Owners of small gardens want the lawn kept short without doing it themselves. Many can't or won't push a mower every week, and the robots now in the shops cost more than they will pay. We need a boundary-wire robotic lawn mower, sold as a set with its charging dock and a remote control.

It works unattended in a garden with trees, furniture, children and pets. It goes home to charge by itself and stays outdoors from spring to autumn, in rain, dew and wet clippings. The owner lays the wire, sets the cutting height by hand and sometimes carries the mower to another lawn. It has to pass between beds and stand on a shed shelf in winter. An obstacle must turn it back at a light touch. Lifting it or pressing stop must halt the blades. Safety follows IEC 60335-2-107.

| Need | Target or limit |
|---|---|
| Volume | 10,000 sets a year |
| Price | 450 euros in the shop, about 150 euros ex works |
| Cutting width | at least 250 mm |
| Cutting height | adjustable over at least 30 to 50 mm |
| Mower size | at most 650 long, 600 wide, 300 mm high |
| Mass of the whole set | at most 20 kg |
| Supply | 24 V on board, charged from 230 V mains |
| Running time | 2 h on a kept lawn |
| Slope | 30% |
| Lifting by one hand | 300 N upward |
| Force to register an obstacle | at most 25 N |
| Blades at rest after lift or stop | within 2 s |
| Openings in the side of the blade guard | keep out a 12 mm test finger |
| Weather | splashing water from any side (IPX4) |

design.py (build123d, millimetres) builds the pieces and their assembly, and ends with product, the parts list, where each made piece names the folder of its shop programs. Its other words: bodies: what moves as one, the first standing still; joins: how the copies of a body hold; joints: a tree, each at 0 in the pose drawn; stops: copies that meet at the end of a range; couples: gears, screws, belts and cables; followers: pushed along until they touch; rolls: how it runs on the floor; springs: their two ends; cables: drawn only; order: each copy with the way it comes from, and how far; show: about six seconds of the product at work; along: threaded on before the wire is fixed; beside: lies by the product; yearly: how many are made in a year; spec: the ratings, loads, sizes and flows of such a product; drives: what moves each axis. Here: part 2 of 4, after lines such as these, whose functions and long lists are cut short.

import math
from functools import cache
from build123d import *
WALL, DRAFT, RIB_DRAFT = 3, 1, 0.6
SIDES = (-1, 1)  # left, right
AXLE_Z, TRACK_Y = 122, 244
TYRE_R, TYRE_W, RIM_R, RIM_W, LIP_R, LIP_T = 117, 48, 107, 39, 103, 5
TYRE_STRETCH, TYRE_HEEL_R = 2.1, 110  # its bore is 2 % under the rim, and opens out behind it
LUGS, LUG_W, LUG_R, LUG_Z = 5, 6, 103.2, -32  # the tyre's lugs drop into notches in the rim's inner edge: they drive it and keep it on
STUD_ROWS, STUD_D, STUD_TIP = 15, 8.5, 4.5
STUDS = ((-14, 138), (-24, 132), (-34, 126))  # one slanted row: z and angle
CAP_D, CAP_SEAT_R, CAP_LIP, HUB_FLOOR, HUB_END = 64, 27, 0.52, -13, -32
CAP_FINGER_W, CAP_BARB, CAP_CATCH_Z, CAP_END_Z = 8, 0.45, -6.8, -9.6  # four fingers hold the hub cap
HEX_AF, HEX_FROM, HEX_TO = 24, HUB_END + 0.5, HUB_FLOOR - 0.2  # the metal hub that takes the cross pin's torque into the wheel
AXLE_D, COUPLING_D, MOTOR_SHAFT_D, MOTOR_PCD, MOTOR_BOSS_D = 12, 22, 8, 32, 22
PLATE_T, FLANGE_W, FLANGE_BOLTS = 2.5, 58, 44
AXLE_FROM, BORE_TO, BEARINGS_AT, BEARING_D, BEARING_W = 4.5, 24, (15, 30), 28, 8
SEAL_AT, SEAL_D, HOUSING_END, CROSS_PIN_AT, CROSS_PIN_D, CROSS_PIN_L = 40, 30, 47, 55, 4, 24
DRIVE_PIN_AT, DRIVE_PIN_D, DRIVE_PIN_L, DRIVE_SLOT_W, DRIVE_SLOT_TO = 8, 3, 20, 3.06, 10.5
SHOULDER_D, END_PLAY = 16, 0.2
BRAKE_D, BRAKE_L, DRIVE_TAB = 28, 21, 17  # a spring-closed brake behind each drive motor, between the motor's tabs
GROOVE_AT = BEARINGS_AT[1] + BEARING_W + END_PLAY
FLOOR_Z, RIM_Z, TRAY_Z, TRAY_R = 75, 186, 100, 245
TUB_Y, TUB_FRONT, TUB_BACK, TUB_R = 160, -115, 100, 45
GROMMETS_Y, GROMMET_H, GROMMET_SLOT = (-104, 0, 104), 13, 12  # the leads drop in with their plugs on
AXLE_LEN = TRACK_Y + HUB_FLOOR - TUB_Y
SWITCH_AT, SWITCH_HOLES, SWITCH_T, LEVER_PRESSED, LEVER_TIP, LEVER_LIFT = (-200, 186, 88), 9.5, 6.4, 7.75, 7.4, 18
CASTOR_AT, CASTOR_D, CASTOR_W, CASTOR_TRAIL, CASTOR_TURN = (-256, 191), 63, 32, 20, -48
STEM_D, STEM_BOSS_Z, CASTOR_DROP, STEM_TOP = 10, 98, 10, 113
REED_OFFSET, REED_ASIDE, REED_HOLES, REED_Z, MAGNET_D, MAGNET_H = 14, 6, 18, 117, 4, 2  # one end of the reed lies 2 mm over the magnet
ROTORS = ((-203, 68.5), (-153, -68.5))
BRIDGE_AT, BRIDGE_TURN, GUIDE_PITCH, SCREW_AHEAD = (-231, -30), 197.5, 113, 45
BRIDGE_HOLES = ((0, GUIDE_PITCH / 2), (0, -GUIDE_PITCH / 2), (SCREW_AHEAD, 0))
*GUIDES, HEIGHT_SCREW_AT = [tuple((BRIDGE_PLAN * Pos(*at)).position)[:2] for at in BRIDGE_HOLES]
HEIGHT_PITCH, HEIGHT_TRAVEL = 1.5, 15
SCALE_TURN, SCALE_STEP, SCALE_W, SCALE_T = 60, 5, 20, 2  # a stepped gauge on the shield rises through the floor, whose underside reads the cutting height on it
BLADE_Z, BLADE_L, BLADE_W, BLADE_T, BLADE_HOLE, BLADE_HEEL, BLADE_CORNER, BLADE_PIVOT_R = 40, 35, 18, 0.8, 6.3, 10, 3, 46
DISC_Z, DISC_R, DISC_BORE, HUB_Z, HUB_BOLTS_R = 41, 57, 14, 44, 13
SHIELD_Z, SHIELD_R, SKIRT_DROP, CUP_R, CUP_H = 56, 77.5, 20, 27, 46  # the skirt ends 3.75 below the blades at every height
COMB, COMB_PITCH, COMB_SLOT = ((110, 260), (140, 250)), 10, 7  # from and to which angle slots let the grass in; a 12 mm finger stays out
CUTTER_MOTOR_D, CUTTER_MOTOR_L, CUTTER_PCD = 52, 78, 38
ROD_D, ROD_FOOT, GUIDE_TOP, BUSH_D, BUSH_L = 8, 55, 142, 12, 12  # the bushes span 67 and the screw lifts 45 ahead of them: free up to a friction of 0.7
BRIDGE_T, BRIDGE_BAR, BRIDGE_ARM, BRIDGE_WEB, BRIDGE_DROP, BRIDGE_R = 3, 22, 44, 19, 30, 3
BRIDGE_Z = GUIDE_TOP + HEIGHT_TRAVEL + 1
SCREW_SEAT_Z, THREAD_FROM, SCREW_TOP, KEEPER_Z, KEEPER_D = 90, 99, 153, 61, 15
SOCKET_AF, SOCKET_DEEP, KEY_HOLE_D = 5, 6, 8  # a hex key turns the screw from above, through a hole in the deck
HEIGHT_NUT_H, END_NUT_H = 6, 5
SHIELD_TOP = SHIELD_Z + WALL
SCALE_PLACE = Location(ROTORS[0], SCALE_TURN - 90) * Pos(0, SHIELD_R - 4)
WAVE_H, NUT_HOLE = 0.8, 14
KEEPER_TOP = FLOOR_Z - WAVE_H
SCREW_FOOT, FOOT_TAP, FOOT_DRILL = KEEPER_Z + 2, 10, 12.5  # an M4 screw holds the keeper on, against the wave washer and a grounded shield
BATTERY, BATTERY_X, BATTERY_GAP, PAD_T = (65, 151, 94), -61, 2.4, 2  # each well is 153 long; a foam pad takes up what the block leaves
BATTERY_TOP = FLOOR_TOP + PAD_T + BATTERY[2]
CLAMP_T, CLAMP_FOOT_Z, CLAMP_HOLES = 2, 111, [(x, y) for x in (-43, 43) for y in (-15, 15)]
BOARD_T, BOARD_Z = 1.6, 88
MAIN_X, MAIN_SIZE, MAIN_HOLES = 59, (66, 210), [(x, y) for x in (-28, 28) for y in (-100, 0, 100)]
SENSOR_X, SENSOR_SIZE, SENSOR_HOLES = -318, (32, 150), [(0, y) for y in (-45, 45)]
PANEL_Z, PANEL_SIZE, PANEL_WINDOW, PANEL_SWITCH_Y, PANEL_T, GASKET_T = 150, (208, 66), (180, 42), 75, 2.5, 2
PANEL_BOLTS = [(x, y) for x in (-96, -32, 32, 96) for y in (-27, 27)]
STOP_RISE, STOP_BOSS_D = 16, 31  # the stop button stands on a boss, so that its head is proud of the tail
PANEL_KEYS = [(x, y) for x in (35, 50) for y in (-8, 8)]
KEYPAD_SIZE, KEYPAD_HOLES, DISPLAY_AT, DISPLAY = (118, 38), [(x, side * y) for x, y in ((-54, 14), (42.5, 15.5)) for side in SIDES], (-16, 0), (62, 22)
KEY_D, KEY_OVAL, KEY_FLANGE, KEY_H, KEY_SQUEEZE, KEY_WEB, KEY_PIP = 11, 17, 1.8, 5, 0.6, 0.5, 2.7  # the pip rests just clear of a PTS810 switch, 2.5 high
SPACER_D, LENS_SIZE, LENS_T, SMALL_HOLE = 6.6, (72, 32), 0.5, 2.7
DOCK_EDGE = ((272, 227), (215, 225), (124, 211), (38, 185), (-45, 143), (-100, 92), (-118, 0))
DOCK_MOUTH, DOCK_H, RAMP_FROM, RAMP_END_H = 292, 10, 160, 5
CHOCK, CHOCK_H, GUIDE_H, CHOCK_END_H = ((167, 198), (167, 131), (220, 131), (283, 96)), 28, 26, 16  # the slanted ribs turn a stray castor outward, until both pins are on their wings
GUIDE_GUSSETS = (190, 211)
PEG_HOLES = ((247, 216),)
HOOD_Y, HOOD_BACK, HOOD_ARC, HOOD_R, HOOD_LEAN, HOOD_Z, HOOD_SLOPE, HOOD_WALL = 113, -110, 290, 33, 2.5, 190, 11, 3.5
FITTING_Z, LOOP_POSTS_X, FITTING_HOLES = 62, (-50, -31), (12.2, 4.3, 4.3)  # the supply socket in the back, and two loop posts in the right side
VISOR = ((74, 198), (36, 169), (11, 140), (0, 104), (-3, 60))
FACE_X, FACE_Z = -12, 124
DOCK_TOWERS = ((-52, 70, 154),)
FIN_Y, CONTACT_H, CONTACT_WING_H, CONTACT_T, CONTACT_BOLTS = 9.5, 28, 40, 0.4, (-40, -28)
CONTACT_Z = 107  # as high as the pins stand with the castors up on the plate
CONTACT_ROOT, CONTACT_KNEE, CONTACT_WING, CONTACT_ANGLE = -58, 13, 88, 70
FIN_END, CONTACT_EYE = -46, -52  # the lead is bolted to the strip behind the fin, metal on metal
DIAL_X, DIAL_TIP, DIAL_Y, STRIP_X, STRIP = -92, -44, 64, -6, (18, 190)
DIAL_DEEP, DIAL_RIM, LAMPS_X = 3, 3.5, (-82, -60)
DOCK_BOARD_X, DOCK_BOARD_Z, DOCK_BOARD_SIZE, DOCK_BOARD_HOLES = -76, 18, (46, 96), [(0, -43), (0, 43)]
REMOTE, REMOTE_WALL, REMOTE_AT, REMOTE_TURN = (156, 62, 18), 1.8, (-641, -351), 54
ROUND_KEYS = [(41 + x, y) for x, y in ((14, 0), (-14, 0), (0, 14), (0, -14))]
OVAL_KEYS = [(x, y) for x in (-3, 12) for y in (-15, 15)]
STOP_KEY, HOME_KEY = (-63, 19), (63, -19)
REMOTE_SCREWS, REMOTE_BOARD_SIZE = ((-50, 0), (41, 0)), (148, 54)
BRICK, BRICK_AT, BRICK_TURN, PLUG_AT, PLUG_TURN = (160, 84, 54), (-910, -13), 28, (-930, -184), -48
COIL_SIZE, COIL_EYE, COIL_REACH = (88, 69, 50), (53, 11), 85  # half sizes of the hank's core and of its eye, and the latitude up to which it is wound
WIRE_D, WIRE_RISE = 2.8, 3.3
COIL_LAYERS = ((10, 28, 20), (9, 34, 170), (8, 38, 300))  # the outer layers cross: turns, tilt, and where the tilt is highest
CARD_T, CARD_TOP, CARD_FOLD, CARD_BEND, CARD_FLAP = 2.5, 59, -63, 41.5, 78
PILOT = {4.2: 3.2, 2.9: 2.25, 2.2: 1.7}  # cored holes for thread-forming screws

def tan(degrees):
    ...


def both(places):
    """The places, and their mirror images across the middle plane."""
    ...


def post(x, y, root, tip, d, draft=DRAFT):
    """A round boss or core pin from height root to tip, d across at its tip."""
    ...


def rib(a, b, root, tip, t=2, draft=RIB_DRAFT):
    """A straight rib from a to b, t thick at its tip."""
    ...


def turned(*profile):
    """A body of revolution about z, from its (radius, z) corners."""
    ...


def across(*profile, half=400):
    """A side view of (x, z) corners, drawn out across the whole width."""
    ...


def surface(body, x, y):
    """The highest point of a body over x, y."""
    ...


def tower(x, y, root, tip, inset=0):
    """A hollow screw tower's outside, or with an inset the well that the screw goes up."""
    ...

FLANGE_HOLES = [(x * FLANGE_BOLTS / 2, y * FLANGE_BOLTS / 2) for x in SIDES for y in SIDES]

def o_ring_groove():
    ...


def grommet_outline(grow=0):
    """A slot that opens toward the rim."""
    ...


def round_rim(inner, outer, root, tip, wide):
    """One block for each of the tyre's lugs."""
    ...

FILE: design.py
@cache
def make_tyre():
    with BuildPart() as tyre:
        with BuildSketch(Plane.XZ) as section:
            Polygon((LIP_R + 0.5, 0), (LIP_R + 0.5, -LIP_T), (RIM_R - TYRE_STRETCH - 0.4, -LIP_T), (RIM_R - TYRE_STRETCH, -RIM_W), (TYRE_HEEL_R, -TYRE_W), (TYRE_R, -TYRE_W), (TYRE_R + 0.4, -TYRE_W / 2), (TYRE_R, 0), align=None)
            fillet(section.vertices().group_by(Axis.Y)[-1].sort_by(Axis.X)[-1], 4)
        revolve(axis=Axis.Z)
        add(round_rim(LUG_R, RIM_R, 0.5 - RIM_W, LUG_Z - 0.1, LUG_W))
        with BuildPart(mode=Mode.PRIVATE) as stud:
            Cone(STUD_D / 2, STUD_TIP / 2, AXLE_Z - TYRE_R + 1.5, align=(Align.CENTER, Align.CENTER, Align.MAX))
            fillet(stud.edges().sort_by(Axis.Z)[-1], 1.5)
        add([Rotation(0, 0, angle + row * 360 / STUD_ROWS) * Location((AXLE_Z, 0, z), (0, 90, 0)) * stud.part for row in range(STUD_ROWS) for z, angle in STUDS])
    return tyre.part


def make_hub_cap():
    r, skirt, barb = CAP_D / 2, CAP_SEAT_R - 0.1, CAP_SEAT_R + CAP_BARB
    with BuildPart() as cap:
        with BuildSketch(Plane.XZ):
            with BuildLine():
                Polyline((r, -1.5), (r - 0.03, 0), (r - 2, 1), (22, 1.8), (21, 1.2), (18, 1.4), (17, 2.2))
                RadiusArc((17, 2.2), (0, 3.2), -145)
                Polyline((0, 3.2), (0, 1.2), (15, 0.3), (17, -0.6), (skirt - 1.3, -1), (skirt - 1.1, CAP_END_Z), (skirt - 0.2, CAP_END_Z),
                         (barb, CAP_CATCH_Z - 1.2), (barb, CAP_CATCH_Z - 0.6), (skirt, CAP_CATCH_Z), (skirt, -1.5), (r, -1.5))
            make_face()
        revolve(axis=Axis.Z)
        fingers = [rib(Vector(way) * -r, Vector(way) * r, 0, CAP_END_Z - 1, CAP_FINGER_W, 3) for way in ((1, 0), (0, 1))]
        add(ring(40, CAP_D - 4, 10, -11.5) - fingers, mode=Mode.SUBTRACT)
    return cap.part


def hub_slot():
    """The cross pin lies in it; its sides lean 5 degrees, for the punch."""
    floor = CROSS_PIN_AT + TUB_Y - TRACK_Y + CROSS_PIN_D / 2
    return rib((-HEX_AF, 0), (HEX_AF, 0), HEX_FROM - 1, floor, CROSS_PIN_D - 0.28, 5)


def make_drive_hub():
    with BuildPart() as hub:
        with BuildSketch(Plane.XY.offset(HEX_FROM)):
            RegularPolygon(HEX_AF / 2, 6, major_radius=False)
            Circle(AXLE_D / 2 + 0.05, mode=Mode.SUBTRACT)
        extrude(amount=HEX_TO - HEX_FROM)
        add(hub_slot(), mode=Mode.SUBTRACT)
    return hub.part


def make_axle():
    """Its bearings locate it. It slips over the gearbox's shaft, which centres the housing, and the shaft's cross pin drives its slot.."""
    r, bore, groove = AXLE_D / 2, MOTOR_SHAFT_D / 2, GROOVE_AT
    with BuildPart() as axle:
        add(turned((0, AXLE_FROM), (COUPLING_D / 2 - 0.5, AXLE_FROM), (COUPLING_D / 2, AXLE_FROM + 0.5), (COUPLING_D / 2, BEARINGS_AT[0] - 1.5), (SHOULDER_D / 2, BEARINGS_AT[0]), (r, BEARINGS_AT[0]),
                   (r, groove), (r - 0.25, groove), (r - 0.25, groove + 1.1), (r, groove + 1.1), (r, AXLE_LEN - 1.5), (r - 0.6, AXLE_LEN), (0, AXLE_LEN)))
        add(turned((0, AXLE_FROM), (bore + 0.5, AXLE_FROM), (bore, AXLE_FROM + 0.5), (bore, BORE_TO), (0, BORE_TO + 2.4)), mode=Mode.SUBTRACT)
        add(turned((0, AXLE_LEN + 1), (2.5, AXLE_LEN + 1), (2.5, AXLE_LEN - 10), (2.1, AXLE_LEN - 10), (2.1, AXLE_LEN - 12), (0, AXLE_LEN - 13.2)), mode=Mode.SUBTRACT)
        Box(2 * COUPLING_D, DRIVE_SLOT_W, DRIVE_SLOT_TO, align=UP, mode=Mode.SUBTRACT)
        with Locations(Location((0, 0, CROSS_PIN_AT), (0, 90, 0))):
            Cylinder(CROSS_PIN_D / 2, 2 * AXLE_D, mode=Mode.SUBTRACT)
    return axle.part


SEAT_R, SEAL_SEAT_R, LEDGE_R, HOUSING_FLANGE = BEARING_D / 2 - 0.01, SEAL_D / 2 - 0.05, BEARING_D / 2 - 1.2, PLATE_T + 4
INNER_BORE = ((SEAT_R + 0.6, HOUSING_FLANGE + 3.5), (SEAT_R + 0.3, BEARINGS_AT[0] - 1), (SEAT_R, BEARINGS_AT[0]), (SEAT_R, BEARINGS_AT[0] + BEARING_W), (LEDGE_R, BEARINGS_AT[0] + BEARING_W), (LEDGE_R, BEARINGS_AT[1]))
OUTER_BORE = ((SEAT_R, BEARINGS_AT[1]), (SEAT_R, BEARINGS_AT[1] + BEARING_W), (SEAT_R + 0.3, SEAL_AT), (SEAL_SEAT_R, SEAL_AT), (SEAL_SEAT_R, HOUSING_END - 0.8), (SEAL_SEAT_R + 0.4, HOUSING_END))


def axle_housing(bore):
    """The die casting round a bore of that profile."""
    r, flange = SEAT_R, HOUSING_FLANGE
    with BuildPart() as housing:
        with BuildSketch(Plane.XY.offset(PLATE_T)):
            RectangleRounded(FLANGE_W, FLANGE_W, 6)
        extrude(amount=flange - PLATE_T, taper=2)
        add(turned((0, flange - 1), (24.3, flange - 1), (24, flange + 3), (r + 3.6, flange + 6), (r + 3.1, HOUSING_END), (0, HOUSING_END)))
        for way in ((1, 0), (0, 1)):
            add(rib(Vector(way) * -27, Vector(way) * 27, flange - 1, 32, 2, DRAFT) & turned((0, 0), (33, 0), (r + 1, 34), (0, 34)))
        add(turned((0, 0), (21.4, 0), (21, flange + 0.5), *bore, (0, HOUSING_END)), mode=Mode.SUBTRACT)
        add(Pos(0, 0, PLATE_T) * o_ring_groove(), mode=Mode.SUBTRACT)
        add([post(x, y, flange + 1, PLATE_T - 0.1, 5.5, 3) for x, y in FLANGE_HOLES], mode=Mode.SUBTRACT)
    return housing.part


def make_axle_housing():
    """Two 6001 bearings and a shaft seal sit in its bored seats.."""
    return axle_housing(INNER_BORE + OUTER_BORE)


MOTOR_HOLES = [(MOTOR_PCD / 2 * math.cos(a), MOTOR_PCD / 2 * math.sin(a)) for a in (math.radians(45 + 90 * k) for k in range(4))]


def make_motor_plate():
    with BuildPart() as plate:
        with BuildSketch():
            RectangleRounded(FLANGE_W, FLANGE_W, 6)
            Circle(MOTOR_BOSS_D / 2 + 0.05, mode=Mode.SUBTRACT)
            with Locations(FLANGE_HOLES):
                Circle(2.75, mode=Mode.SUBTRACT)
            with Locations(MOTOR_HOLES):
                Circle(2.15, mode=Mode.SUBTRACT)
        extrude(amount=PLATE_T)
    return plate.part


# ---------------------------------------------------------------- cutter unit

def polar(r, count, start=0):
    return [(r * math.cos(a), r * math.sin(a)) for a in (math.radians(start + 360 * k / count) for k in range(count))]


def shield_form(inset):
    with BuildPart() as part:
        for x, y in ROTORS:
            add(post(x, y, SHIELD_Z - SKIRT_DROP - inset, SHIELD_TOP - inset * WALL / 2.5, 2 * (SHIELD_R - 0.4 - inset), 1.5))
    return part.part


def comb_slots():
    """Slots in the front of the skirt; a key reaches each hub's set screw through one of them."""
    ways = [(Vector(rotor), Vector(1, 0).rotate(Axis.Z, angle)) for rotor, (first, last) in zip(ROTORS, COMB) for angle in range(first, last + 1, COMB_PITCH)]
    return [rib(at + way * (SHIELD_R - 4.5), at + way * (SHIELD_R + 1.5), SHIELD_Z - SKIRT_DROP - 1, SHIELD_Z - 1, COMB_SLOT, 3) for at, way in ways]


def height_scale():
    """One step for each 5 mm of cutting height."""
    count, half, top = 2 * HEIGHT_TRAVEL // SCALE_STEP + 1, SCALE_W / 2, FLOOR_Z + HEIGHT_TRAVEL
    tread = SCALE_W / (count + 1)
    stairs = [(-half + (k + 2) * tread - lean, top - k * SCALE_STEP - drop) for k in range(count) for lean, drop in ((0.1, 0), (0, SCALE_STEP))]
    with BuildPart() as gauge:
        add(rib((-half, 0), (half, 0), SHIELD_TOP - 1, top, SCALE_T))
        add(across((-half - 1, stairs[-1][1]), (-half - 1, top), *stairs), mode=Mode.INTERSECT)
    return SCALE_PLACE * gauge.part


@cache
def make_carrier():
    """The blade shield, with a drained cup for each motor."""
    with BuildPart() as carrier:
        add(shield_form(0))
        add([shield_form(2.5), *comb_slots()], mode=Mode.SUBTRACT)
        add(height_scale())
        for x, y in ROTORS:
            add(post(x, y, SHIELD_TOP - 1, SHIELD_TOP + CUP_H, 2 * CUP_R + 4.4, RIB_DRAFT))
            add(post(x, y, SHIELD_TOP + CUP_H + 1, SHIELD_TOP, 2 * CUP_R - 0.8, RIB_DRAFT), mode=Mode.SUBTRACT)
            with BuildSketch(Plane.XY.offset(SHIELD_Z)):
                with Locations((x, y)):
                    Circle(11.05)
                    with Locations(polar(CUTTER_PCD / 2, 4, 45)):
                        Circle(2.25)
            extrude(amount=WALL, mode=Mode.SUBTRACT)
            with BuildSketch(Plane.XY.offset(SHIELD_Z)):  # drains
                with Locations((x, y)):
                    with Locations(polar(CUP_R - 1.5, 4)):
                        Circle(3)
                    Circle(CUP_R - 0.4, mode=Mode.INTERSECT)
            extrude(amount=WALL, mode=Mode.SUBTRACT)
        for x, y in GUIDES:
            add(post(x, y, SHIELD_Z + 1, ROD_FOOT - WALL, 13))
            add(post(x, y, SHIELD_TOP + 2, ROD_FOOT, ROD_D + 0.5, 0.5), mode=Mode.SUBTRACT)  # the rod finds its bushes before its screw is tightened
            with Locations((x, y, ROD_FOOT)):
                Cylinder(2.25, 8, mode=Mode.SUBTRACT)
    return carrier.part


ROD_L, ROD_TAP, ROD_DRILL = BRIDGE_Z - ROD_FOOT, 9, 11.5


def make_guide_rod():
    r = ROD_D / 2 - 0.02
    bore = [(0, ROD_DRILL + 1), (1.65, ROD_DRILL), (1.65, ROD_TAP), (2, ROD_TAP), (2, 0), (r - 0.4, 0), (r, 0.4)]
    return turned(*bore, *[(x, ROD_L - z) for x, z in bore[::-1]])


BRIDGE_END, BRIDGE_CORNER, BRIDGE_TIP_R, BRIDGE_NOSE_R = SCREW_AHEAD + NUT_HOLE, 4, 10, 20


def make_bridge():
    """Ties the guide rods together; its arm is cranked down under the deck, carries the height nut, and bears the mower if the shield grounds."""
    web, t, low = BRIDGE_WEB, BRIDGE_T, -BRIDGE_DROP
    with BuildPart() as bridge:
        with BuildSketch(Plane.XZ) as side:
            Polygon((-BRIDGE_BAR / 2, 0), (web, 0), (web, low), (BRIDGE_END, low), (BRIDGE_END, low + t), (web + t, low + t), (web + t, t), (-BRIDGE_BAR / 2, t), align=None)
            for corner, r in (((web, 0), BRIDGE_R), ((web + t, t), BRIDGE_R + t), ((web, low), BRIDGE_R + t), ((web + t, low + t), BRIDGE_R)):
                fillet(side.vertices().sort_by_distance(corner)[0], r)
        extrude(amount=GUIDE_PITCH, both=True)
        with BuildSketch(Plane.XY.offset(low)) as top:
            Rectangle(BRIDGE_BAR, GUIDE_PITCH + BRIDGE_BAR)
            Rectangle(BRIDGE_END, BRIDGE_ARM, align=(Align.MIN, Align.CENTER))
            fillet([v for v in top.vertices() if abs(v.Y) < GUIDE_PITCH / 2 and v.X < web], BRIDGE_CORNER)
            fillet([v for v in top.vertices() if abs(v.Y) > GUIDE_PITCH / 2], BRIDGE_TIP_R)
            fillet(top.vertices().group_by(Axis.X)[-1], BRIDGE_NOSE_R)
            with Locations(BRIDGE_HOLES[:2]):
                Circle(2.25, mode=Mode.SUBTRACT)
            with Locations(BRIDGE_HOLES[2]):
                Circle(NUT_HOLE / 2, mode=Mode.SUBTRACT)
        extrude(amount=BRIDGE_DROP + t, mode=Mode.INTERSECT)
    return bridge.part


def make_height_screw():
    """M10 above the collar, with a hex socket in its top; below the collar a journal and a knurled end, which is tapped for the keeper's screw."""
    foot = SCREW_FOOT
    bore = [(0, foot + FOOT_DRILL + 1), (1.65, foot + FOOT_DRILL), (1.65, foot + FOOT_TAP), (2, foot + FOOT_TAP), (2, foot)]
    with BuildPart() as screw:
        add(turned(*bore, (3.5, foot), (4, foot + 0.5), (4, KEEPER_TOP), (5, KEEPER_TOP), (5, SCREW_SEAT_Z), (8, SCREW_SEAT_Z), (8, SCREW_SEAT_Z + 3), (4.5, SCREW_SEAT_Z + 3),
                   (4.5, THREAD_FROM), (5, THREAD_FROM), (5, SCREW_TOP - 1), (4, SCREW_TOP), (0, SCREW_TOP)))
        with BuildSketch(Plane.XY.offset(SCREW_TOP)):
            RegularPolygon(SOCKET_AF / 2, 6, major_radius=False)
        extrude(amount=-SOCKET_DEEP, mode=Mode.SUBTRACT)
    return screw.part


def make_height_keeper():
    """Holds the height screw in the floor; it is smooth, so that nobody reaches below to turn it."""
    with BuildPart() as keeper:
        add(post(0, 0, KEEPER_TOP, KEEPER_Z, KEEPER_D))
        add(post(0, 0, KEEPER_TOP + 1, SCREW_FOOT, 7.84, 0.5), mode=Mode.SUBTRACT)
        with Locations((0, 0, KEEPER_Z)):
            Cylinder(2.25, 8, mode=Mode.SUBTRACT)
    return keeper.part


HUB_SCREW_Z, HUB_FOOT, HUB_TOP = HUB_Z + 8, DISC_Z + 0.5, SHIELD_Z - 1


def make_cutter_hub():
    """An end screw and washer clamp it against the shaft's collar, and a set screw on the flat drives it."""
    r = MOTOR_SHAFT_D / 2
    with BuildPart() as hub:
        add(turned((r, HUB_FOOT), (6.55, HUB_FOOT), (6.95, HUB_FOOT + 0.4), (6.95, HUB_Z), (17, HUB_Z), (17, HUB_Z + 5), (10, HUB_Z + 5), (10, HUB_TOP - 0.4), (9.6, HUB_TOP), (r, HUB_TOP)))
        with Locations([(x, y, HUB_Z) for x, y in polar(HUB_BOLTS_R, 3, 60)]):
            Cylinder(2, 12, mode=Mode.SUBTRACT)
        with Locations(Location((10, 0, HUB_SCREW_Z), (0, 90, 0))):
            Cylinder(2, 20, mode=Mode.SUBTRACT)
    return hub.part


def make_cutter_disc():
    """A steel plate, centred on the hub and tapped M4 for the blades' screws; its flywheel carries the blades through tufts."""
    with BuildPart() as disc:
        with BuildSketch(Plane.XY.offset(DISC_Z)):
            Circle(DISC_R)
            Circle(DISC_BORE / 2, mode=Mode.SUBTRACT)
            with Locations(polar(HUB_BOLTS_R, 3, 60)):
                Circle(2.25, mode=Mode.SUBTRACT)
            with Locations(polar(BLADE_PIVOT_R, 2)):
                Circle(2, mode=Mode.SUBTRACT)
        extrude(amount=HUB_Z - DISC_Z)
    return disc.part


BLADE_BEVEL = 20


def make_blade():
    """Swings on its screw; both long edges are ground, so it cuts either way round."""
    land = BLADE_W / 2 - BLADE_T / tan(BLADE_BEVEL)
    with BuildPart() as blade:
        with BuildSketch():
            with Locations((BLADE_L / 2 - BLADE_HEEL, 0)):
                RectangleRounded(BLADE_L, BLADE_W, BLADE_CORNER)
            Circle(BLADE_HOLE / 2, mode=Mode.SUBTRACT)
        extrude(amount=BLADE_T)
        with BuildSketch(Plane.YZ):
            Polygon((-BLADE_W / 2, 0), (BLADE_W / 2, 0), (land, BLADE_T), (-land, BLADE_T), align=None)
        extrude(amount=BLADE_L, both=True, mode=Mode.INTERSECT)
    return blade.part


# ---------------------------------------------------------------- battery clamp, controls and boards

CLAMP_WEB, CLAMP_R, CLAMP_W, CLAMP_BAR, CLAMP_END = BATTERY[0] / 2 + 1.2, 2, 40, (36, 240), 49  # its foot goes down between the drive brakes

def make_battery_clamp():
    """A saddle of strip: it is screwed to the floor ahead of the batteries and behind them, and its bar lies across both."""
    web, t, top, foot = CLAMP_WEB, CLAMP_T, BATTERY_TOP, CLAMP_FOOT_Z
    with BuildPart() as clamp:
        with BuildSketch(Plane.XZ) as side:
            Polygon((0, top), (web, top), (web, foot), (CLAMP_END, foot), (CLAMP_END, foot + t), (web + t, foot + t), (web + t, top + t), (0, top + t), align=None)
            for corner, r in (((web, top), CLAMP_R), ((web + t, top + t), CLAMP_R + t), ((web, foot), CLAMP_R + t), ((web + t, foot + t), CLAMP_R)):
                fillet(side.vertices().sort_by_distance(corner)[0], r)
            mirror(about=Plane.YZ)
        extrude(amount=CLAMP_BAR[1] / 2, both=True)
        with BuildSketch() as outline:
            Rectangle(*CLAMP_BAR)
            Rectangle(2 * CLAMP_END, CLAMP_W)
            fillet(outline.vertices(), 4)
            with Locations(CLAMP_HOLES):
                Circle(2.3, mode=Mode.SUBTRACT)
        extrude(amount=RIM_Z, mode=Mode.INTERSECT)
    return clamp.part


PAD_SIZE, END_PAD, END_PAD_Z, PAD_FREE, GASKET_FREE = (58, 140), (40, 16), 92, 3, 3


def foam_pad(size):
    """Foam, squeezed by a third."""
    with BuildPart() as pad:
        with BuildSketch():
            RectangleRounded(*size, 5)
        extrude(amount=PAD_FREE)
    return pad.part


def make_battery_pad():
    return foam_pad(PAD_SIZE)


def make_end_pad():
    return foam_pad(END_PAD)


def make_panel_gasket():
    """Foam, squeezed by a third."""
    with BuildPart() as gasket:
        with BuildSketch():
            RectangleRounded(*PANEL_SIZE, 4)
            RectangleRounded(*PANEL_WINDOW, 4, mode=Mode.SUBTRACT)
            with Locations(PANEL_BOLTS):
                Circle(SPACER_D / 2 + 0.2, mode=Mode.SUBTRACT)
        extrude(amount=GASKET_FREE)
    return gasket.part


def make_control_panel():
    with BuildPart() as panel:
        with BuildSketch():
            RectangleRounded(*PANEL_SIZE, 4)
        extrude(amount=PANEL_T, taper=DRAFT)
        add(post(PANEL_SWITCH_Y, 0, 1, PANEL_T + STOP_RISE, STOP_BOSS_D, 2))
        add(post(PANEL_SWITCH_Y, 0, -1, STOP_RISE, STOP_BOSS_D - 2 * PANEL_T, 2), mode=Mode.SUBTRACT)
        add([post(x, y, 1, -KEY_H, 5) for x, y in KEYPAD_HOLES])
        add([post(x, y, 1, -GASKET_T, SPACER_D) for x, y in PANEL_BOLTS])  # the screws clamp these, which sets the gasket's squeeze
        add([rib((-PANEL_WINDOW[0] / 2 + 4, y), (PANEL_WINDOW[0] / 2 - 4, y), 1, -4, 1.4) for y in (-19.5, 19.5)])
        with BuildSketch(Plane.XY.offset(-GASKET_T)):
            with Locations(DISPLAY_AT):
                RectangleRounded(DISPLAY[0] + 0.6, DISPLAY[1] + 0.6, 0.4)
            with Locations(PANEL_KEYS):
                Circle(KEY_D / 2 + 0.2)
            with Locations(PANEL_BOLTS):
                Circle(2.25)
            with Locations((PANEL_SWITCH_Y, 0)):
                Circle(8.1)  # 16 mm stop button
            with Locations((-PANEL_SWITCH_Y, 0)):
                Circle(9.6)  # 19 mm key switch
        extrude(amount=GASKET_T + PANEL_T + STOP_RISE, mode=Mode.SUBTRACT)
        add([post(x, y, -KEY_H - 1, 1.2, PILOT[2.2] - 0.05, 0.5) for x, y in KEYPAD_HOLES], mode=Mode.SUBTRACT)
    return panel.part


def make_display_window():
    """Clear film that closes the panel over the display."""
    with BuildPart() as window:
        with BuildSketch():
            RectangleRounded(*LENS_SIZE, 3)
        extrude(amount=LENS_T)
    return window.part


def key(length):
    """A silicone key: its skirt seals, squeezed between board and case, and its pip works a switch on the board."""
    def outline(grow):
        return Ellipse(KEY_D / 2 + grow, length / 2 + grow) if length > KEY_D else Circle(KEY_D / 2 + grow)
    skirt = KEY_H + KEY_SQUEEZE
    with BuildPart() as part:
        for grow, z, high, mode in ((KEY_FLANGE, -KEY_SQUEEZE, skirt, Mode.ADD), (0, KEY_H, 3.5, Mode.ADD), (KEY_FLANGE / 2, -KEY_SQUEEZE, skirt - KEY_WEB, Mode.SUBTRACT)):
            with BuildSketch(Plane.XY.offset(z)):
                outline(grow)
            extrude(amount=high, mode=mode)
        fillet(part.edges().group_by(Axis.Z)[-1], 1)
        add(post(0, 0, KEY_H, KEY_PIP, 3))
    return part.part


def make_round_key():
    return key(KEY_D)


def make_oval_key():
    return key(KEY_OVAL)


def bare_board(size, holes, hole_d=3.2):
    with BuildPart() as board:
        with BuildSketch():
            RectangleRounded(*size, 3)
            with Locations(holes):
                Circle(hole_d / 2, mode=Mode.SUBTRACT)
        extrude(amount=BOARD_T)
    return board.part


def make_main_board():
    return bare_board(MAIN_SIZE, MAIN_HOLES)


def make_sensor_board():
    return bare_board(SENSOR_SIZE, SENSOR_HOLES)


def make_keypad_board():
    return bare_board(KEYPAD_SIZE, KEYPAD_HOLES, SMALL_HOLE)


def make_dock_board():
    return bare_board(DOCK_BOARD_SIZE, DOCK_BOARD_HOLES)


def make_remote_board():
    return bare_board(REMOTE_BOARD_SIZE, REMOTE_SCREWS, SMALL_HOLE)


# ---------------------------------------------------------------- dock and remote control

HOOD_TOP = Plane((0, 0, HOOD_Z), x_dir=(1, 0, tan(HOOD_SLOPE)), z_dir=(-tan(HOOD_SLOPE), 0, 1))
HOOD_IN = (FITTING_Z - DOCK_H + 5) * tan(HOOD_LEAN)
FITTINGS = [Plane((HOOD_BACK + HOOD_IN, 0, FITTING_Z), x_dir=(-tan(HOOD_LEAN), 0, -1), z_dir=(-1, 0, tan(HOOD_LEAN))).location,
            *(Plane((x, HOOD_Y - HOOD_IN, FITTING_Z), x_dir=(0, tan(HOOD_LEAN), -1), z_dir=(0, 1, tan(HOOD_LEAN))).location for x in LOOP_POSTS_X)]
INLAY_T = 0.8


@cache
def hood_form(inset):
    with BuildPart() as part:
        with BuildSketch(Plane.XY.offset(DOCK_H - 5)) as base:
            with BuildLine():
                y = HOOD_Y - inset
                corner = HOOD_BACK + HOOD_ARC - math.sqrt((HOOD_ARC - inset) ** 2 - y ** 2)
                Polyline((corner, -y), (110, -y), (110, y), (corner, y))
                ThreePointArc((corner, y), (HOOD_BACK + inset, 0), (corner, -y))
            make_face()
            fillet([v for v in base.vertices() if v.X < 0], HOOD_R - inset)
        extrude(amount=215, taper=HOOD_LEAN)
        split(bisect_by=HOOD_TOP.offset(-inset), keep=Keep.BOTTOM)
        fillet([e for e in part.faces().sort_by(Axis.Z)[-1].edges() if e.center().X < 90], 9 - inset)
    return part.part


def before_hood(shift=0):
    """All that lies ahead of the visor's curve or under the hood's foot."""
    with BuildPart() as part:
        with BuildSketch(Plane.XZ):
            with BuildLine():
                curve = Spline(VISOR)
                Polyline(curve @ 1, (VISOR[-1][0] - 1, DOCK_H), (-200, DOCK_H), (-200, -80), (200, -80), (200, 300), (VISOR[0][0] - 5, 300), curve @ 0)
            make_face()
        extrude(amount=200, both=True)
    return part.part.moved(Location((-shift, 0, shift)))


def dial_outline(grow=0):
    with BuildSketch() as sketch:
        with BuildLine():
            Bezier((DIAL_X + 7 - grow, DIAL_Y + grow), (2 * (DIAL_TIP + grow) - DIAL_X - 7, 0), (DIAL_X + 7 - grow, -DIAL_Y - grow))
            ThreePointArc((DIAL_X + 7 - grow, -DIAL_Y - grow), (DIAL_X - grow, 0), (DIAL_X + 7 - grow, DIAL_Y + grow))
        make_face()
        fillet(sketch.vertices(), 3)
    return sketch.sketch.face()


def dial_well(inset=0):
    """The sloping hollow that the panel lies in; with an inset, so much further into the hood."""
    with BuildPart() as well:
        for z, grow in ((-DIAL_DEEP - inset, 0.6 + 0.45 * inset), (1, 0.6 + DIAL_RIM * (DIAL_DEEP + 1) / DIAL_DEEP + 1.6 * inset)):
            with BuildSketch(HOOD_TOP.offset(z)):
                add(dial_outline(grow))
        loft(ruled=True)
    return well.part


def strip_outline(grow=0):
    with BuildSketch() as sketch:
        with Locations((STRIP_X, 0)):
            RectangleRounded(STRIP[0] + 2 * grow, STRIP[1] + 2 * grow, 2)
            with Locations((-STRIP[0] / 2 - 56, 0)):
                Circle(60 - grow, mode=Mode.SUBTRACT)
        fillet([v for v in sketch.vertices() if abs(v.Y) < 40], 8 + grow)
    return sketch.sketch.face()


@cache
def dock_hood_moulding():
    with BuildPart() as inside:
        add(rib((FACE_X, -HOOD_Y), (FACE_X, HOOD_Y), 200, FACE_Z + 0.5, 1.8, 0.52))
        add([post(x, y, 200, z, 8.4, RIB_DRAFT) for x, y, z in both(DOCK_TOWERS)])
        add(dial_well(HOOD_WALL))
        add(hood_form(HOOD_WALL / 2), mode=Mode.INTERSECT)
    with BuildPart() as hood:
        add(hood_form(0))
        add(hood_form(HOOD_WALL), mode=Mode.SUBTRACT)
        add(before_hood(), mode=Mode.SUBTRACT)
        add(inside.part)
        add(dial_well(), mode=Mode.SUBTRACT)
        extrude(HOOD_TOP.offset(-INLAY_T) * strip_outline(0.6), amount=2, dir=(0, 0, 1), mode=Mode.SUBTRACT)
        add([post(x, y, z - 1, surface(hood_form(HOOD_WALL), x, y).Z - 0.5, PILOT[4.2] - 0.2, 0.5) for x, y, z in both(DOCK_TOWERS)], mode=Mode.SUBTRACT)
        with Locations((DIAL_X + 22, 0, HOOD_Z - 14 - DIAL_DEEP)):  # for the panel's lead
            Cylinder(3, 16, mode=Mode.SUBTRACT)
    return hood.part


def make_dock_hood():
    with BuildPart() as hood:
        add(dock_hood_moulding())
        for place, d in zip(FITTINGS, FITTING_HOLES):
            with Locations(place):
                Cylinder(d / 2, 4 * HOOD_WALL, mode=Mode.SUBTRACT)
    return hood.part


def make_dock_panel():
    with BuildPart() as panel:
        extrude(dial_outline(), amount=INLAY_T, dir=(0, 0, 1))
        with Locations([(x, 0, INLAY_T) for x in LAMPS_X]):  # domes over the lamps
            add(turned((0, 0), (5, 0), (4, 0.9), (2, 1.5), (0, 1.6)))
    return panel.part


def make_dock_strip():
    with BuildPart() as strip:
        extrude(strip_outline(), amount=INLAY_T, dir=(0, 0, 1))
    return strip.part


@cache
def plate_form(inset):
    """The dock's floor as a solid; it falls to a ramp at its mouth."""
    edge = Spline([*DOCK_EDGE, *[(x, -y) for x, y in DOCK_EDGE[-2::-1]]], mode=Mode.PRIVATE)
    with BuildPart() as part:
        for z in (-inset, DOCK_H + 1):
            d = inset + z * tan(4)
            with BuildSketch(Plane.XY.offset(z)):
                with BuildLine():
                    side = Spline([edge @ (k / 24) + (edge % (k / 24)).rotate(Axis.Z, 90) * d - Vector(d if k in (0, 24) else 0, 0) for k in range(25)])
                    ThreePointArc(side @ 1, (DOCK_MOUTH - d, 0), side @ 0)
                make_face()
        loft(ruled=True)
        add(across((-200, -9), (300, -9), (300, RAMP_END_H - inset), (RAMP_FROM, DOCK_H - inset), (-200, DOCK_H - inset)), mode=Mode.INTERSECT)
    return part.part


@cache
def dock_plate_moulding():
    root = DOCK_H - 1
    boards = [(DOCK_BOARD_X + x, y) for x, y in DOCK_BOARD_HOLES]
    with BuildPart() as under:
        add([rib((x, -240), (x, 240), root, 0) for x in (-20, 40, 100, CHOCK[0][0], 225)])
        add([rib((-130, y), (262, y), root, 0) for y in (-165, -100, -33, 33, 100, 165)])
        add(plate_form(WALL / 2), mode=Mode.INTERSECT)
    with BuildPart() as face:
        add(rib((FACE_X, -HOOD_Y), (FACE_X, HOOD_Y), root, FACE_Z, 2.4, 0.52))
        add(hood_form(HOOD_WALL + 0.4), mode=Mode.INTERSECT)
        add(rib((FACE_X - 4, 0), (FACE_X + 4, 0), FACE_Z + 1, CONTACT_Z - CONTACT_H / 2 - 2, 2 * FIN_Y + 9), mode=Mode.SUBTRACT)
    with BuildPart() as chocks:  # they stop the castors, and fall toward the mouth so that the shield passes over at its lowest
        for side in SIDES:
            path = [(x, side * y) for x, y in CHOCK]
            add([rib(a, b, 2, CHOCK_H, 2.4) for a, b in zip(path, path[1:])])
            add([post(x, y, 2, CHOCK_H, 3.6, RIB_DRAFT) for x, y in path[1:-1]])
            x = CHOCK[0][0]
            for y in (CHOCK[0][1] - 3, CHOCK[0][1] - 21, CHOCK[0][1] - 39):
                add(rib((x - 14, side * y), (x, side * y), 2, CHOCK_H) & across((x - 14, 0), (x - 14, DOCK_H), (x, CHOCK_H - 4), (x, 0)))
            for x in GUIDE_GUSSETS:
                gusset = rib((-9, 0), (0, 0), 2, CHOCK_H) & across((-9, 0), (-9, DOCK_H - 2), (0, GUIDE_H - 6), (0, 0))
                add(Location((x, side * CHOCK[1][1]), side * 90) * gusset)
        add(plate_form(WALL / 2), mode=Mode.SUBTRACT)
        x = CHOCK[0][0]
        add(across((x + 3, CHOCK_H), (x + 12, GUIDE_H), (DOCK_MOUTH - 5, CHOCK_END_H), (DOCK_MOUTH - 5, CHOCK_H + 1), (x + 3, CHOCK_H + 1)), mode=Mode.SUBTRACT)
    with BuildPart() as plate:
        add(plate_form(0))
        add(plate_form(WALL), mode=Mode.SUBTRACT)
        add([under.part, face.part, chocks.part])
        add([rib((FIN_END, s * FIN_Y), (FACE_X, s * FIN_Y), root, FACE_Z - 1, 2.4, 0.52) for s in SIDES])
        add([post(x, y, root, DOCK_BOARD_Z, 6.4) for x, y in boards])
        add([post(x, y, DOCK_BOARD_Z + 1, root, PILOT[2.9] - 0.1, 0.5) for x, y in boards], mode=Mode.SUBTRACT)
        add([tower(x, y, root, z) for x, y, z in both(DOCK_TOWERS)])
        add([tower(x, y, root, z, WALL) for x, y, z in both(DOCK_TOWERS)], mode=Mode.SUBTRACT)
        with Locations(both(DOCK_TOWERS)):
            Cylinder(2.3, 8, mode=Mode.SUBTRACT)
        with Locations(both(PEG_HOLES)):
            Cylinder(6, 30, mode=Mode.SUBTRACT)
    return plate.part


def make_dock_plate():
    with BuildPart() as plate:
        add(dock_plate_moulding())
        with BuildSketch(Plane.XZ):
            with Locations([(x, CONTACT_Z) for x in CONTACT_BOLTS]):
                Circle(2.15)
        extrude(amount=FIN_Y + 5, both=True, mode=Mode.SUBTRACT)
    return plate.part


CONTACT_R, CONTACT_NECK = 3, 4  # the wing widens this far beyond its bend


def make_dock_contact():
    """A springy wing, free until the mower docks. The mower stops when it sees the charge voltage; at the chocks a pin has pressed the wing back 24 mm, with 4.5 N."""
    with BuildPart() as contact:
        with BuildSketch(Plane.XZ):
            with BuildLine():
                root = Line((CONTACT_ROOT, 0), (CONTACT_KNEE, 0))
                knee = JernArc(root @ 1, (1, 0), CONTACT_R + CONTACT_T, CONTACT_ANGLE)
                neck = Line(knee @ 1, knee @ 1 + (knee % 1) * CONTACT_NECK)
                inward = (knee % 1).rotate(Axis.Z, 90) * CONTACT_T
                Polyline(neck @ 1, neck @ 1 + inward, knee @ 1 + inward)
                RadiusArc(knee @ 1 + inward, (CONTACT_KNEE, CONTACT_T), CONTACT_R)
                Polyline((CONTACT_KNEE, CONTACT_T), (CONTACT_ROOT, CONTACT_T), root @ 0)
            make_face()
        extrude(amount=CONTACT_H / 2, both=True)
        fillet(contact.edges().filter_by(Axis.Z).group_by(Axis.X)[0], 3)
        with BuildSketch(Plane(((knee @ 1).X, 0, (knee @ 1).Y), x_dir=((knee % 1).X, 0, (knee % 1).Y), z_dir=(inward.X, 0, inward.Y))) as wing:
            half = [(0, CONTACT_H / 2), (CONTACT_NECK, CONTACT_H / 2), (3 * CONTACT_NECK, CONTACT_WING_H / 2), (CONTACT_WING, CONTACT_WING_H / 2)]
            Polygon(*[(x, -y) for x, y in half], *half[::-1], align=None)
            fillet([v for v in wing.vertices() if v.X > 2 * CONTACT_NECK], 3)
        extrude(amount=CONTACT_T)
        with Locations([(x, 0) for x in (CONTACT_EYE, *CONTACT_BOLTS)]):
            Cylinder(2.15, 4, mode=Mode.SUBTRACT)
    return contact.part


REMOTE_SEAM = REMOTE[2] / 2
REMOTE_BOARD_Z = REMOTE[2] - REMOTE_WALL - KEY_H - BOARD_T


def remote_form(inset, way):
    """One half of the case as a solid: way is 1 for the top, -1 for the bottom."""
    with BuildPart() as part:
        with BuildSketch(Plane.XY.offset(REMOTE_SEAM - way * inset)):
            RectangleRounded(REMOTE[0] - 2 * inset, REMOTE[1] - 2 * inset, 6 - inset)
        extrude(amount=way * REMOTE_SEAM, taper=DRAFT)
        fillet(part.edges().group_by(Axis.Z)[-1 if way > 0 else 0], 2.5 - inset)
    return part.part


def make_remote_top():
    with BuildPart() as top:
        add(remote_form(0, 1))
        add(remote_form(REMOTE_WALL, 1), mode=Mode.SUBTRACT)
        seat = REMOTE_BOARD_Z + BOARD_T
        add([post(x, y, REMOTE[2] - 1, seat, 4.8) for x, y in REMOTE_SCREWS])
        add([post(x, y, seat - 1, seat + 5.4, PILOT[2.2], 0.5) for x, y in REMOTE_SCREWS], mode=Mode.SUBTRACT)
        with BuildSketch(Plane.XY.offset(REMOTE[2])):
            with Locations(*ROUND_KEYS, STOP_KEY, HOME_KEY):
                Circle(KEY_D / 2 + 0.2)
            with Locations(OVAL_KEYS):
                Ellipse(KEY_D / 2 + 0.2, KEY_OVAL / 2 + 0.2)
        extrude(amount=-REMOTE_WALL - 0.5, mode=Mode.SUBTRACT)
    return top.part


def make_remote_bottom():
    with BuildPart() as bottom:
        add(remote_form(0, -1))
        add(remote_form(REMOTE_WALL, -1), mode=Mode.SUBTRACT)
        add([post(x, y, 1, REMOTE_BOARD_Z, 8.4) for x, y in REMOTE_SCREWS])
        add([post(x, y, -1, REMOTE_BOARD_Z - 2, 5) for x, y in REMOTE_SCREWS], mode=Mode.SUBTRACT)
        for x in (-60, -20, 20, 60):  # ribs that carry the board
            add([rib((x, s * (REMOTE[1] / 2 - 7)), (x, s * (REMOTE[1] / 2 - 1.2)), 1, REMOTE_SEAM - 0.2, 1.2) for s in SIDES])
            add([rib((x, s * (REMOTE[1] / 2 - 6.5)), (x, s * (REMOTE[1] / 2 - 3)), 2, REMOTE_BOARD_Z, 1.1) for s in SIDES])
        with Locations([(x, y, REMOTE_BOARD_Z) for x, y in REMOTE_SCREWS]):
            Cylinder(1.25, 6, mode=Mode.SUBTRACT)
    return bottom.part


# ---------------------------------------------------------------- bought parts

UP, DOWN = (Align.CENTER, Align.CENTER, Align.MIN), (Align.CENTER, Align.CENTER, Align.MAX)
PAN_HEADS = {2.2: (4.2, 1.8), 2.9: (5.5, 2.4), 4.2: (8, 3.5), 4: (8, 3.1), 5: (9.5, 3.7)}


def ring(inner_d, outer_d, high, z=0):
    return turned((inner_d / 2, z), (outer_d / 2, z), (outer_d / 2, z + high), (inner_d / 2, z + high))


@cache
def make_screw(d, length):
    """Pan head with a cross recess: ISO 7045 in M4 and M5, thread-forming in the other sizes."""
    (head, high), point = PAN_HEADS[d], (0.38 * d, 0.12 * d) if d in (4, 5) else (0.1 * d, 0.8 * d)
    with BuildPart() as screw:
        add(turned((0, -length), (point[0], -length), (d / 2, point[1] - length), (d / 2, 0), (head / 2, 0), (head / 2, 0.5 * high), (0.32 * head, high), (0, high)))
        with Locations((0, 0, high)):
            Box(0.5 * head, 0.12 * head, high, mode=Mode.SUBTRACT)
            Box(0.12 * head, 0.5 * head, high, mode=Mode.SUBTRACT)
    return screw.part


@cache
def make_nut(d, flats, high, collar=0):
    with BuildPart() as nut:
        with BuildSketch():
            RegularPolygon(flats / 2, 6, major_radius=False)
        extrude(amount=high)
        if collar:
            Cylinder(flats / 2 - 0.4, high + collar, align=UP)
        Cylinder(d / 2, 30, mode=Mode.SUBTRACT)
    return nut.part


def make_set_screw(d, length):
    with BuildPart() as screw:
        add(turned((0, -length), (0.4 * d, -length), (d / 2, 0.1 * d - length), (d / 2, 0), (0, 0)))
        with BuildSketch():
            RegularPolygon(d / 4, 6, major_radius=False)
        extrude(amount=-d / 2, mode=Mode.SUBTRACT)
    return screw.part


def make_pin(d, length):
    r, lead = d / 2, d / 10
    return turned((0, 0), (r - lead, 0), (r, lead), (r, length - lead), (r - lead, length), (0, length))


def make_circlip(groove, wide, eye, lug_wide, gap, lug=3.3):
    """DIN 471, 1 thick."""
    inner, apart = groove / 2, gap / 2 + lug_wide / 2
    with BuildPart() as clip:
        with BuildSketch() as flat:
            with Locations((0, 0.2 * wide)):
                Circle(inner + 0.8 * wide)
            with Locations([(s * apart, -0.6 * inner) for s in SIDES]):
                Rectangle(lug_wide, inner + lug, align=(Align.CENTER, Align.MAX))
            Circle(inner + lug, mode=Mode.INTERSECT)
            Circle(inner, mode=Mode.SUBTRACT)
            Rectangle(gap, inner + 2 * lug, align=(Align.CENTER, Align.MAX), mode=Mode.SUBTRACT)
            fillet(flat.vertices(), 0.15 * wide)
            with Locations([(s * apart, -math.sqrt((inner + lug - eye) ** 2 - apart ** 2)) for s in SIDES]):
                Circle(eye / 2, mode=Mode.SUBTRACT)
        extrude(amount=1)
    return clip.part


def make_shaft_seal():
    r, big = AXLE_D / 2, SEAL_D / 2
    return turned((r, 2), (r + 1.4, 0.4), (r + 2.4, 1.4), (r + 2.2, 5), (big - 1.8, 5), (big - 1.8, 0), (big, 0), (big, 7), (r + 1.4, 7))


def make_o_ring(bore, cord):
    with BuildPart() as o_ring:
        Torus((bore + cord) / 2, cord / 2)
    return o_ring.part


def make_gearbox():
    with BuildPart() as box:
        add(turned((0, -50), (21, -50), (21, -0.4), (20.6, 0), (MOTOR_BOSS_D / 2, 0), (MOTOR_BOSS_D / 2, 2.5), (4.1, 2.5), (4.1, -8), (0, -8)))
        with Locations(MOTOR_HOLES):
            Cylinder(2, 16, mode=Mode.SUBTRACT)
    return box.part


def motor_can(d, front, back, tab=0):
    with BuildPart() as can:
        add(turned((0, back - 2), (6, back - 2), (6, back), (d / 2 - 1.2, back), (d / 2, back + 1.2), (d / 2, front), (0, front)))
        with Locations([(s * (tab or d / 3), 0, back - 2.5) for s in SIDES]):
            Box(0.5, 3.8, 7)  # terminals
    return can.part


def make_drive_motor():
    """With its brake, which a spring closes when the power is off."""
    with BuildPart() as motor:
        add(motor_can(41.8, -50, -117, DRIVE_TAB))
        add(ring(0, BRAKE_D, BRAKE_L + 1, -117 - BRAKE_L))
    return motor.part


def motor_shaft(length):
    return turned((0, -8), (4, -8), (4, length - 0.4), (3.6, length), (0, length))


def make_gearbox_shaft():
    with BuildPart() as shaft:
        add(motor_shaft(22))
        with Locations(Location((0, 0, DRIVE_PIN_AT), (0, 90, 0))):
            Cylinder(DRIVE_PIN_D / 2 - 0.015, 2 * MOTOR_SHAFT_D, mode=Mode.SUBTRACT)
    return shaft.part


def make_cutter_motor():
    with BuildPart() as motor:
        add(motor_can(CUTTER_MOTOR_D, 0, -CUTTER_MOTOR_L))
        Cylinder(11, 2.5, align=UP)
        Cylinder(4.1, 16, mode=Mode.SUBTRACT)
        with Locations(polar(CUTTER_PCD / 2, 4, 45)):
            Cylinder(2, 16, mode=Mode.SUBTRACT)
    return motor.part


CUTTER_SHAFT_L, CUTTER_SHAFT_TAP = 17, 11


def make_cutter_shaft():
    collar = SHIELD_TOP - HUB_TOP
    with BuildPart() as shaft:
        add([motor_shaft(CUTTER_SHAFT_L), ring(0, 12, 1.2, collar - 1.2)])
        with Locations((7, 0, CUTTER_SHAFT_L)):
            Box(8, 8, CUTTER_SHAFT_L - collar, align=DOWN, mode=Mode.SUBTRACT)
        with Locations((0, 0, CUTTER_SHAFT_L)):
            Cylinder(2, CUTTER_SHAFT_TAP, align=DOWN, mode=Mode.SUBTRACT)
    return shaft.part


def make_blade_screw():
    with BuildPart() as screw:
        add(turned((0, -7.4), (1.5, -7.4), (2, -6.9), (2, -1.3), (3, -1.3), (3, 0), (5.5, 0), (5.5, 1.2), (3.5, 2.5), (0, 2.5)))
        with BuildSketch(Plane.XY.offset(2.5)):
            RegularPolygon(1.25, 6, major_radius=False)
        extrude(amount=-1.8, mode=Mode.SUBTRACT)
    return screw.part


def make_height_nut():
    shank = NUT_HOLE / 2 + 0.04
    return turned((5, BRIDGE_T - 0.2), (shank, BRIDGE_T - 0.2), (shank, 0), (9, 0), (9, -HEIGHT_NUT_H), (5, -HEIGHT_NUT_H))


def make_wave_washer():
    """Three waves, drawn at their working height."""
    wave = (WAVE_H - 0.2) / 2
    rims = [Edge.make_spline([(x, y, wave + wave * math.cos(k * math.pi / 6)) for k, (x, y) in enumerate(polar(r, 36))], periodic=True) for r in (5.1, 8)]
    with BuildPart() as washer:
        extrude(Face.make_surface_from_curves(*rims), amount=0.2, dir=(0, 0, 1))
    return washer.part


CLIP_Z = STEM_BOSS_Z + CASTOR_DROP


def make_castor_head():
    r, z = STEM_D / 2, FLOOR_Z
    return turned((0, z - 8.4), (8.5, z - 8.4), (8.5, z - 6.4), (6, z - 6.4), (6, z - 4), (19, z - 4), (19, z - 2), (17, z), (r, z), (r, CLIP_Z), (r - 0.2, CLIP_Z), (r - 0.2, CLIP_Z + 1.1),
                  (r, CLIP_Z + 1.1), (r, STEM_TOP - 0.6), (r - 0.6, STEM_TOP), (0, STEM_TOP))


def make_castor_fork():
    top, axle, inside = FLOOR_Z - 4.2, (CASTOR_TRAIL, CASTOR_D / 2), CASTOR_W / 2 + 2
    with BuildPart() as fork:
        with BuildSketch(Plane.XY.offset(top)):
            Circle(19)
            Rectangle(30, 2 * inside + 4)
            Circle(6.1, mode=Mode.SUBTRACT)
        extrude(amount=-2)
        with BuildSketch(Plane.XZ.offset(inside), Plane.XZ.offset(-inside - 2)):
            with Locations(axle):
                Circle(10)
            Polygon((-15, top - 1), (-15, top - 6), (axle[0] - 7.1, axle[1] - 7), (axle[0] + 9.8, axle[1] + 2), (15, top - 1), align=None)
        extrude(amount=2)
        with BuildSketch(Plane.XZ.offset(inside + 2), Plane.XZ.offset(-inside - 6)):
            with Locations(axle):
                RegularPolygon(5, 6, major_radius=False)  # head and nut of the axle bolt
        extrude(amount=4)
        with Locations(Location((axle[0], 0, axle[1]), (90, 0, 0))):
            Cylinder(3, 2 * inside + 16)
    return fork.part


def make_castor_hub():
    r, w = CASTOR_D / 2 - 7, CASTOR_W / 2
    half = [(3.1, w + 1.8), (7, w + 1.8), (7.5, w - 3), (r - 3.5, w - 3), (r - 3, w), (r, w)]
    return turned(*half, *[(x, -z) for x, z in half[::-1]])


def make_castor_tread():
    with BuildPart() as tread:
        add(ring(CASTOR_D - 14, CASTOR_D, CASTOR_W, -CASTOR_W / 2))
        fillet([e for e in tread.edges().filter_by(GeomType.CIRCLE) if e.radius > CASTOR_D / 2 - 1], 3.5)
    return tread.part


def make_reed_sensor():
    with BuildPart() as sensor:
        with Locations((-REED_OFFSET, 0, 0)):
            Box(7, 28, 6.5, align=UP)
        with Locations((-4, 0, 0)):
            Box(15, 28, 2.5, align=UP)
        with Locations([(0, s * REED_HOLES / 2) for s in SIDES]):
            Cylinder(1.6, 9, mode=Mode.SUBTRACT)
    return sensor.part


LEVER_HINGE = (LEVER_TIP - 16, LEVER_PRESSED - 0.15)


def make_switch_case():
    with BuildPart() as case:
        with Locations((0, 2.2, 0)):
            Box(19.8, 10.2, SWITCH_T, align=UP)
        with Locations([(s * SWITCH_HOLES / 2, 0) for s in SIDES]):
            Cylinder(1.18, 14, mode=Mode.SUBTRACT)
        with Locations((*LEVER_HINGE, 3.2)):
            Cylinder(0.65, 3.8, mode=Mode.SUBTRACT)
        with Locations([(x, -6.1, 3.2) for x in (-8, 0.8, 8)]):
            Box(0.5, 6.4, 3.2)  # terminals
    return case.part


def make_switch_lever():
    with BuildPart() as lever:
        with Locations((*LEVER_HINGE, SWITCH_T / 2)):
            Cylinder(0.6, 3.6)
            with Locations((8, 0, 0)):
                Box(16, 0.3, 3.6)
    return lever.part


def make_ring_terminal(stud=4):
    with BuildPart() as terminal:
        with BuildSketch():
            Circle(stud / 2 + 2)
            Rectangle(9, 4, align=(Align.MIN, Align.CENTER))
            Circle(stud / 2 + 0.15, mode=Mode.SUBTRACT)
        extrude(amount=0.8)
        with Locations(Location((12, 0, 2.2), (0, 90, 0))):
            Cylinder(2.2, 9)
    return terminal.part


def make_grommet():
    with BuildPart() as grommet:
        extrude(grommet_outline(), amount=1.5, both=True)
        for side in SIDES:
            extrude(Pos(0, 0, side * 1.5) * grommet_outline(2), amount=2, dir=(0, 0, side))
        Cylinder(4, 8, mode=Mode.SUBTRACT)
        Box(0.2, 2 * GROMMET_H, 8, align=(Align.CENTER, Align.MIN, Align.CENTER), mode=Mode.SUBTRACT)  # slit
    return grommet.part


TAB_X, TAB_Y = 22, 62


def make_battery():
    with BuildPart() as battery:
        Box(*BATTERY, align=UP)
        fillet(battery.edges().filter_by(Axis.Z), 3)
        with Locations([(s * TAB_X, TAB_Y + 5, BATTERY[2]) for s in SIDES]):
            Box(4.8, 2, 4, align=UP)
            with Locations((0, -4, 3.2)):
                Box(4.8, 9, 0.8, align=UP)  # 4.8 mm tabs
    return battery.part


def make_stop_body():
    with BuildPart() as body:
        add(turned((0, -28), (8, -28), (8, 0), (10, 0), (10, 5), (5.1, 5), (5.1, -5), (0, -5)))
        with Locations([(0, s * 4, -31) for s in SIDES]):
            Box(2.8, 0.5, 6)  # solder tabs
    return body.part


def make_stop_head():
    with BuildPart() as head:
        add(turned((0, -1), (5, -1), (5, 13), (15, 13), (15, 21), (9, 26), (0, 27)))
        fillet(head.edges().filter_by(GeomType.CIRCLE).sort_by(Axis.Z)[-2], 5)
    return head.part


def make_key_switch():
    with BuildPart() as body:
        add(turned((0, -26), (9.5, -26), (9.5, 0), (11.5, 0), (10.5, 3), (6.05, 3), (6.05, -15), (0, -15)))
        with Locations([(0, s * 4, -29) for s in SIDES]):
            Box(2.8, 0.5, 6)  # solder tabs
    return body.part


def make_switch_key():
    with BuildPart() as barrel:
        add(turned((0, -15), (6, -15), (6, 3), (0, 3)))
        with BuildSketch(Plane.YZ):
            with Locations((0, 16)):
                Circle(9.5)
            with Locations((0, 5)):
                Rectangle(7, 6)
            with Locations((0, 20)):
                Circle(2, mode=Mode.SUBTRACT)
        extrude(amount=1, both=True)
    return barrel.part


def make_display():
    with BuildPart() as display:
        Box(*DISPLAY, KEY_H + PANEL_T - 0.3, align=UP)
    return display.part


def make_supply_socket():
    with BuildPart() as socket:
        add(turned((0, -14), (6, -14), (6, 0), (6.9, 0), (6.9, 1.5), (6.4, 2), (2.75, 2), (2.75, -8), (0, -8)))
        with Locations([(0, s * 3, -16) for s in SIDES]):
            Box(2.2, 0.4, 5)  # solder tags
    return socket.part


def make_supply_plug():
    return turned((0, -7.5), (2.5, -7.5), (2.75, -7.2), (2.75, 2), (5.5, 2), (5.5, 20), (4, 24), (3, 36), (0, 36))


def make_binding_post():
    with BuildPart() as terminal:
        add(turned((0, -18), (1.6, -18), (2, -17.6), (2, 0), (5.5, 0), (5.5, 3), (3, 3), (3, 3.4), (5, 3.4), (5, 18.2), (4.2, 19), (2, 19), (2, 4), (0, 4)))
        with Locations((0, 0, 7)):
            with PolarLocations(5.2, 12):
                Cylinder(0.6, 13, align=UP, mode=Mode.SUBTRACT)
    return terminal.part


def make_brick():
    long, wide, high = BRICK
    with BuildPart() as brick:
        Box(*BRICK, align=UP)
        fillet(brick.edges(), 4)
        with BuildSketch(Plane.XY.offset(high / 2)):
            Rectangle(long + 2, wide + 2)
            RectangleRounded(long - 1.4, wide - 1.4, 4, mode=Mode.SUBTRACT)
        extrude(amount=1, mode=Mode.SUBTRACT)  # seam
        with BuildSketch(Plane.XY.offset(high)):
            with Locations((4, 0)):
                Rectangle(98, 52)
        extrude(amount=-0.6, mode=Mode.SUBTRACT)
        with Locations((0, 0, high)):
            with GridLocations(long - 30, wide - 22, 2, 2):
                Cylinder(3.5, 8, mode=Mode.SUBTRACT)
        with Locations([Location((s * (long / 2 + 7), 0, high / 2), (0, s * 90, 0)) for s in SIDES]):
            Cone(7, 4.5, 16)  # cord guards
    return brick.part


PLUG_PINS = [Location((0, s * 9.5, 0), (0, 90, 0)) for s in SIDES]


def make_mains_plug():
    with BuildPart() as plug:
        for x, wide, high in ((0, 18, 18), (-16, 17, 16), (-32, 9, 8), (-50, 5, 5)):
            with BuildSketch(Plane.YZ.offset(x)):
                Ellipse(wide, high)
        loft(ruled=True)
        add([place * make_plug_pin() for place in PLUG_PINS], mode=Mode.SUBTRACT)
    return plug.part


def make_plug_pin():
    """CEE 7: 4.8 across, 19 long and 19 apart."""
    with BuildPart() as pin:
        add(turned((0, -8), (3.4, -8), (3.4, -5), (2.4, -5), (2.4, 19), (0, 19)))
        fillet(pin.edges().sort_by(Axis.Z)[-1], 1.7)
    return pin.part


def on_hank(turn, rise, grow):
    """A point over the hank's core, by its longitude and latitude."""
    (long, wide, high), (eye_long, eye_wide), turn, rise = COIL_SIZE, COIL_EYE, math.radians(turn), math.radians(rise)
    return Vector((eye_long + (long + grow - eye_long) * math.cos(rise)) * math.cos(turn), (eye_wide + (wide + grow - eye_wide) * math.cos(rise)) * math.sin(turn), (high + grow) * math.sin(rise))


def make_wire_coil():
    """The core of the hank; its close turns are one ribbed body."""
    with BuildPart() as coil:
        for k, rise in enumerate(range(-84, 85, 3)):
            end, flank = (on_hank(turn, rise, -2.4 * (k % 2)) for turn in (0, 90))
            with BuildSketch(Plane.XY.offset(on_hank(0, rise, 0).Z)):
                Ellipse(end.X, flank.Y)
        loft(ruled=True)
        with BuildSketch():
            Ellipse(*COIL_EYE)
        extrude(amount=CARD_TOP, both=True, mode=Mode.SUBTRACT)
    return coil.part


def wound(turn):
    """Where the wire lies after so many degrees: each layer runs from pole to pole, and climbs to the next in its last quarter turn."""
    for layer, (turns, tilt, highest) in enumerate(COIL_LAYERS):
        if turn <= 360 * turns or layer == len(COIL_LAYERS) - 1:
            break
        turn -= 360 * turns
    done = turn / 360 / turns
    stray = tilt * math.cos(math.radians(turn - highest)) + 2 * layer * math.sin(math.radians(0.62 * turn))
    rise = (-1) ** layer * COIL_REACH * (2 * done - 1) + stray * math.sin(math.pi * done)
    return on_hank(turn, rise, WIRE_D / 2 + 0.2 + WIRE_RISE * (layer + max(0, turn / 90 - 4 * turns + 1)))


def make_wire_turns():
    """The hank's outer turns, wound by hand across one another; the wire's section is a hexagon."""
    turns = range(0, 360 * (sum(layer[0] for layer in COIL_LAYERS) - 1) + 1, 15)
    aheads = [wound(turn + 0.5) - wound(turn - 0.5) for turn in turns]
    sections = [Plane(wound(turn), x_dir=ahead.cross(wound(turn)), z_dir=ahead) for turn, ahead in zip(turns, aheads)]
    rails = [Edge.make_spline([section.from_local_coords(corner) for section in sections], parameters=list(turns)) for corner in polar(WIRE_D / 2, 6)]
    sides = [Face.make_surface_from_curves(a, b) for a, b in zip(rails, rails[1:] + rails[:1])]
    return Solid(Shell(sides + [Face(Wire.make_polygon([rail @ end for rail in rails])) for end in (0, 1)]))
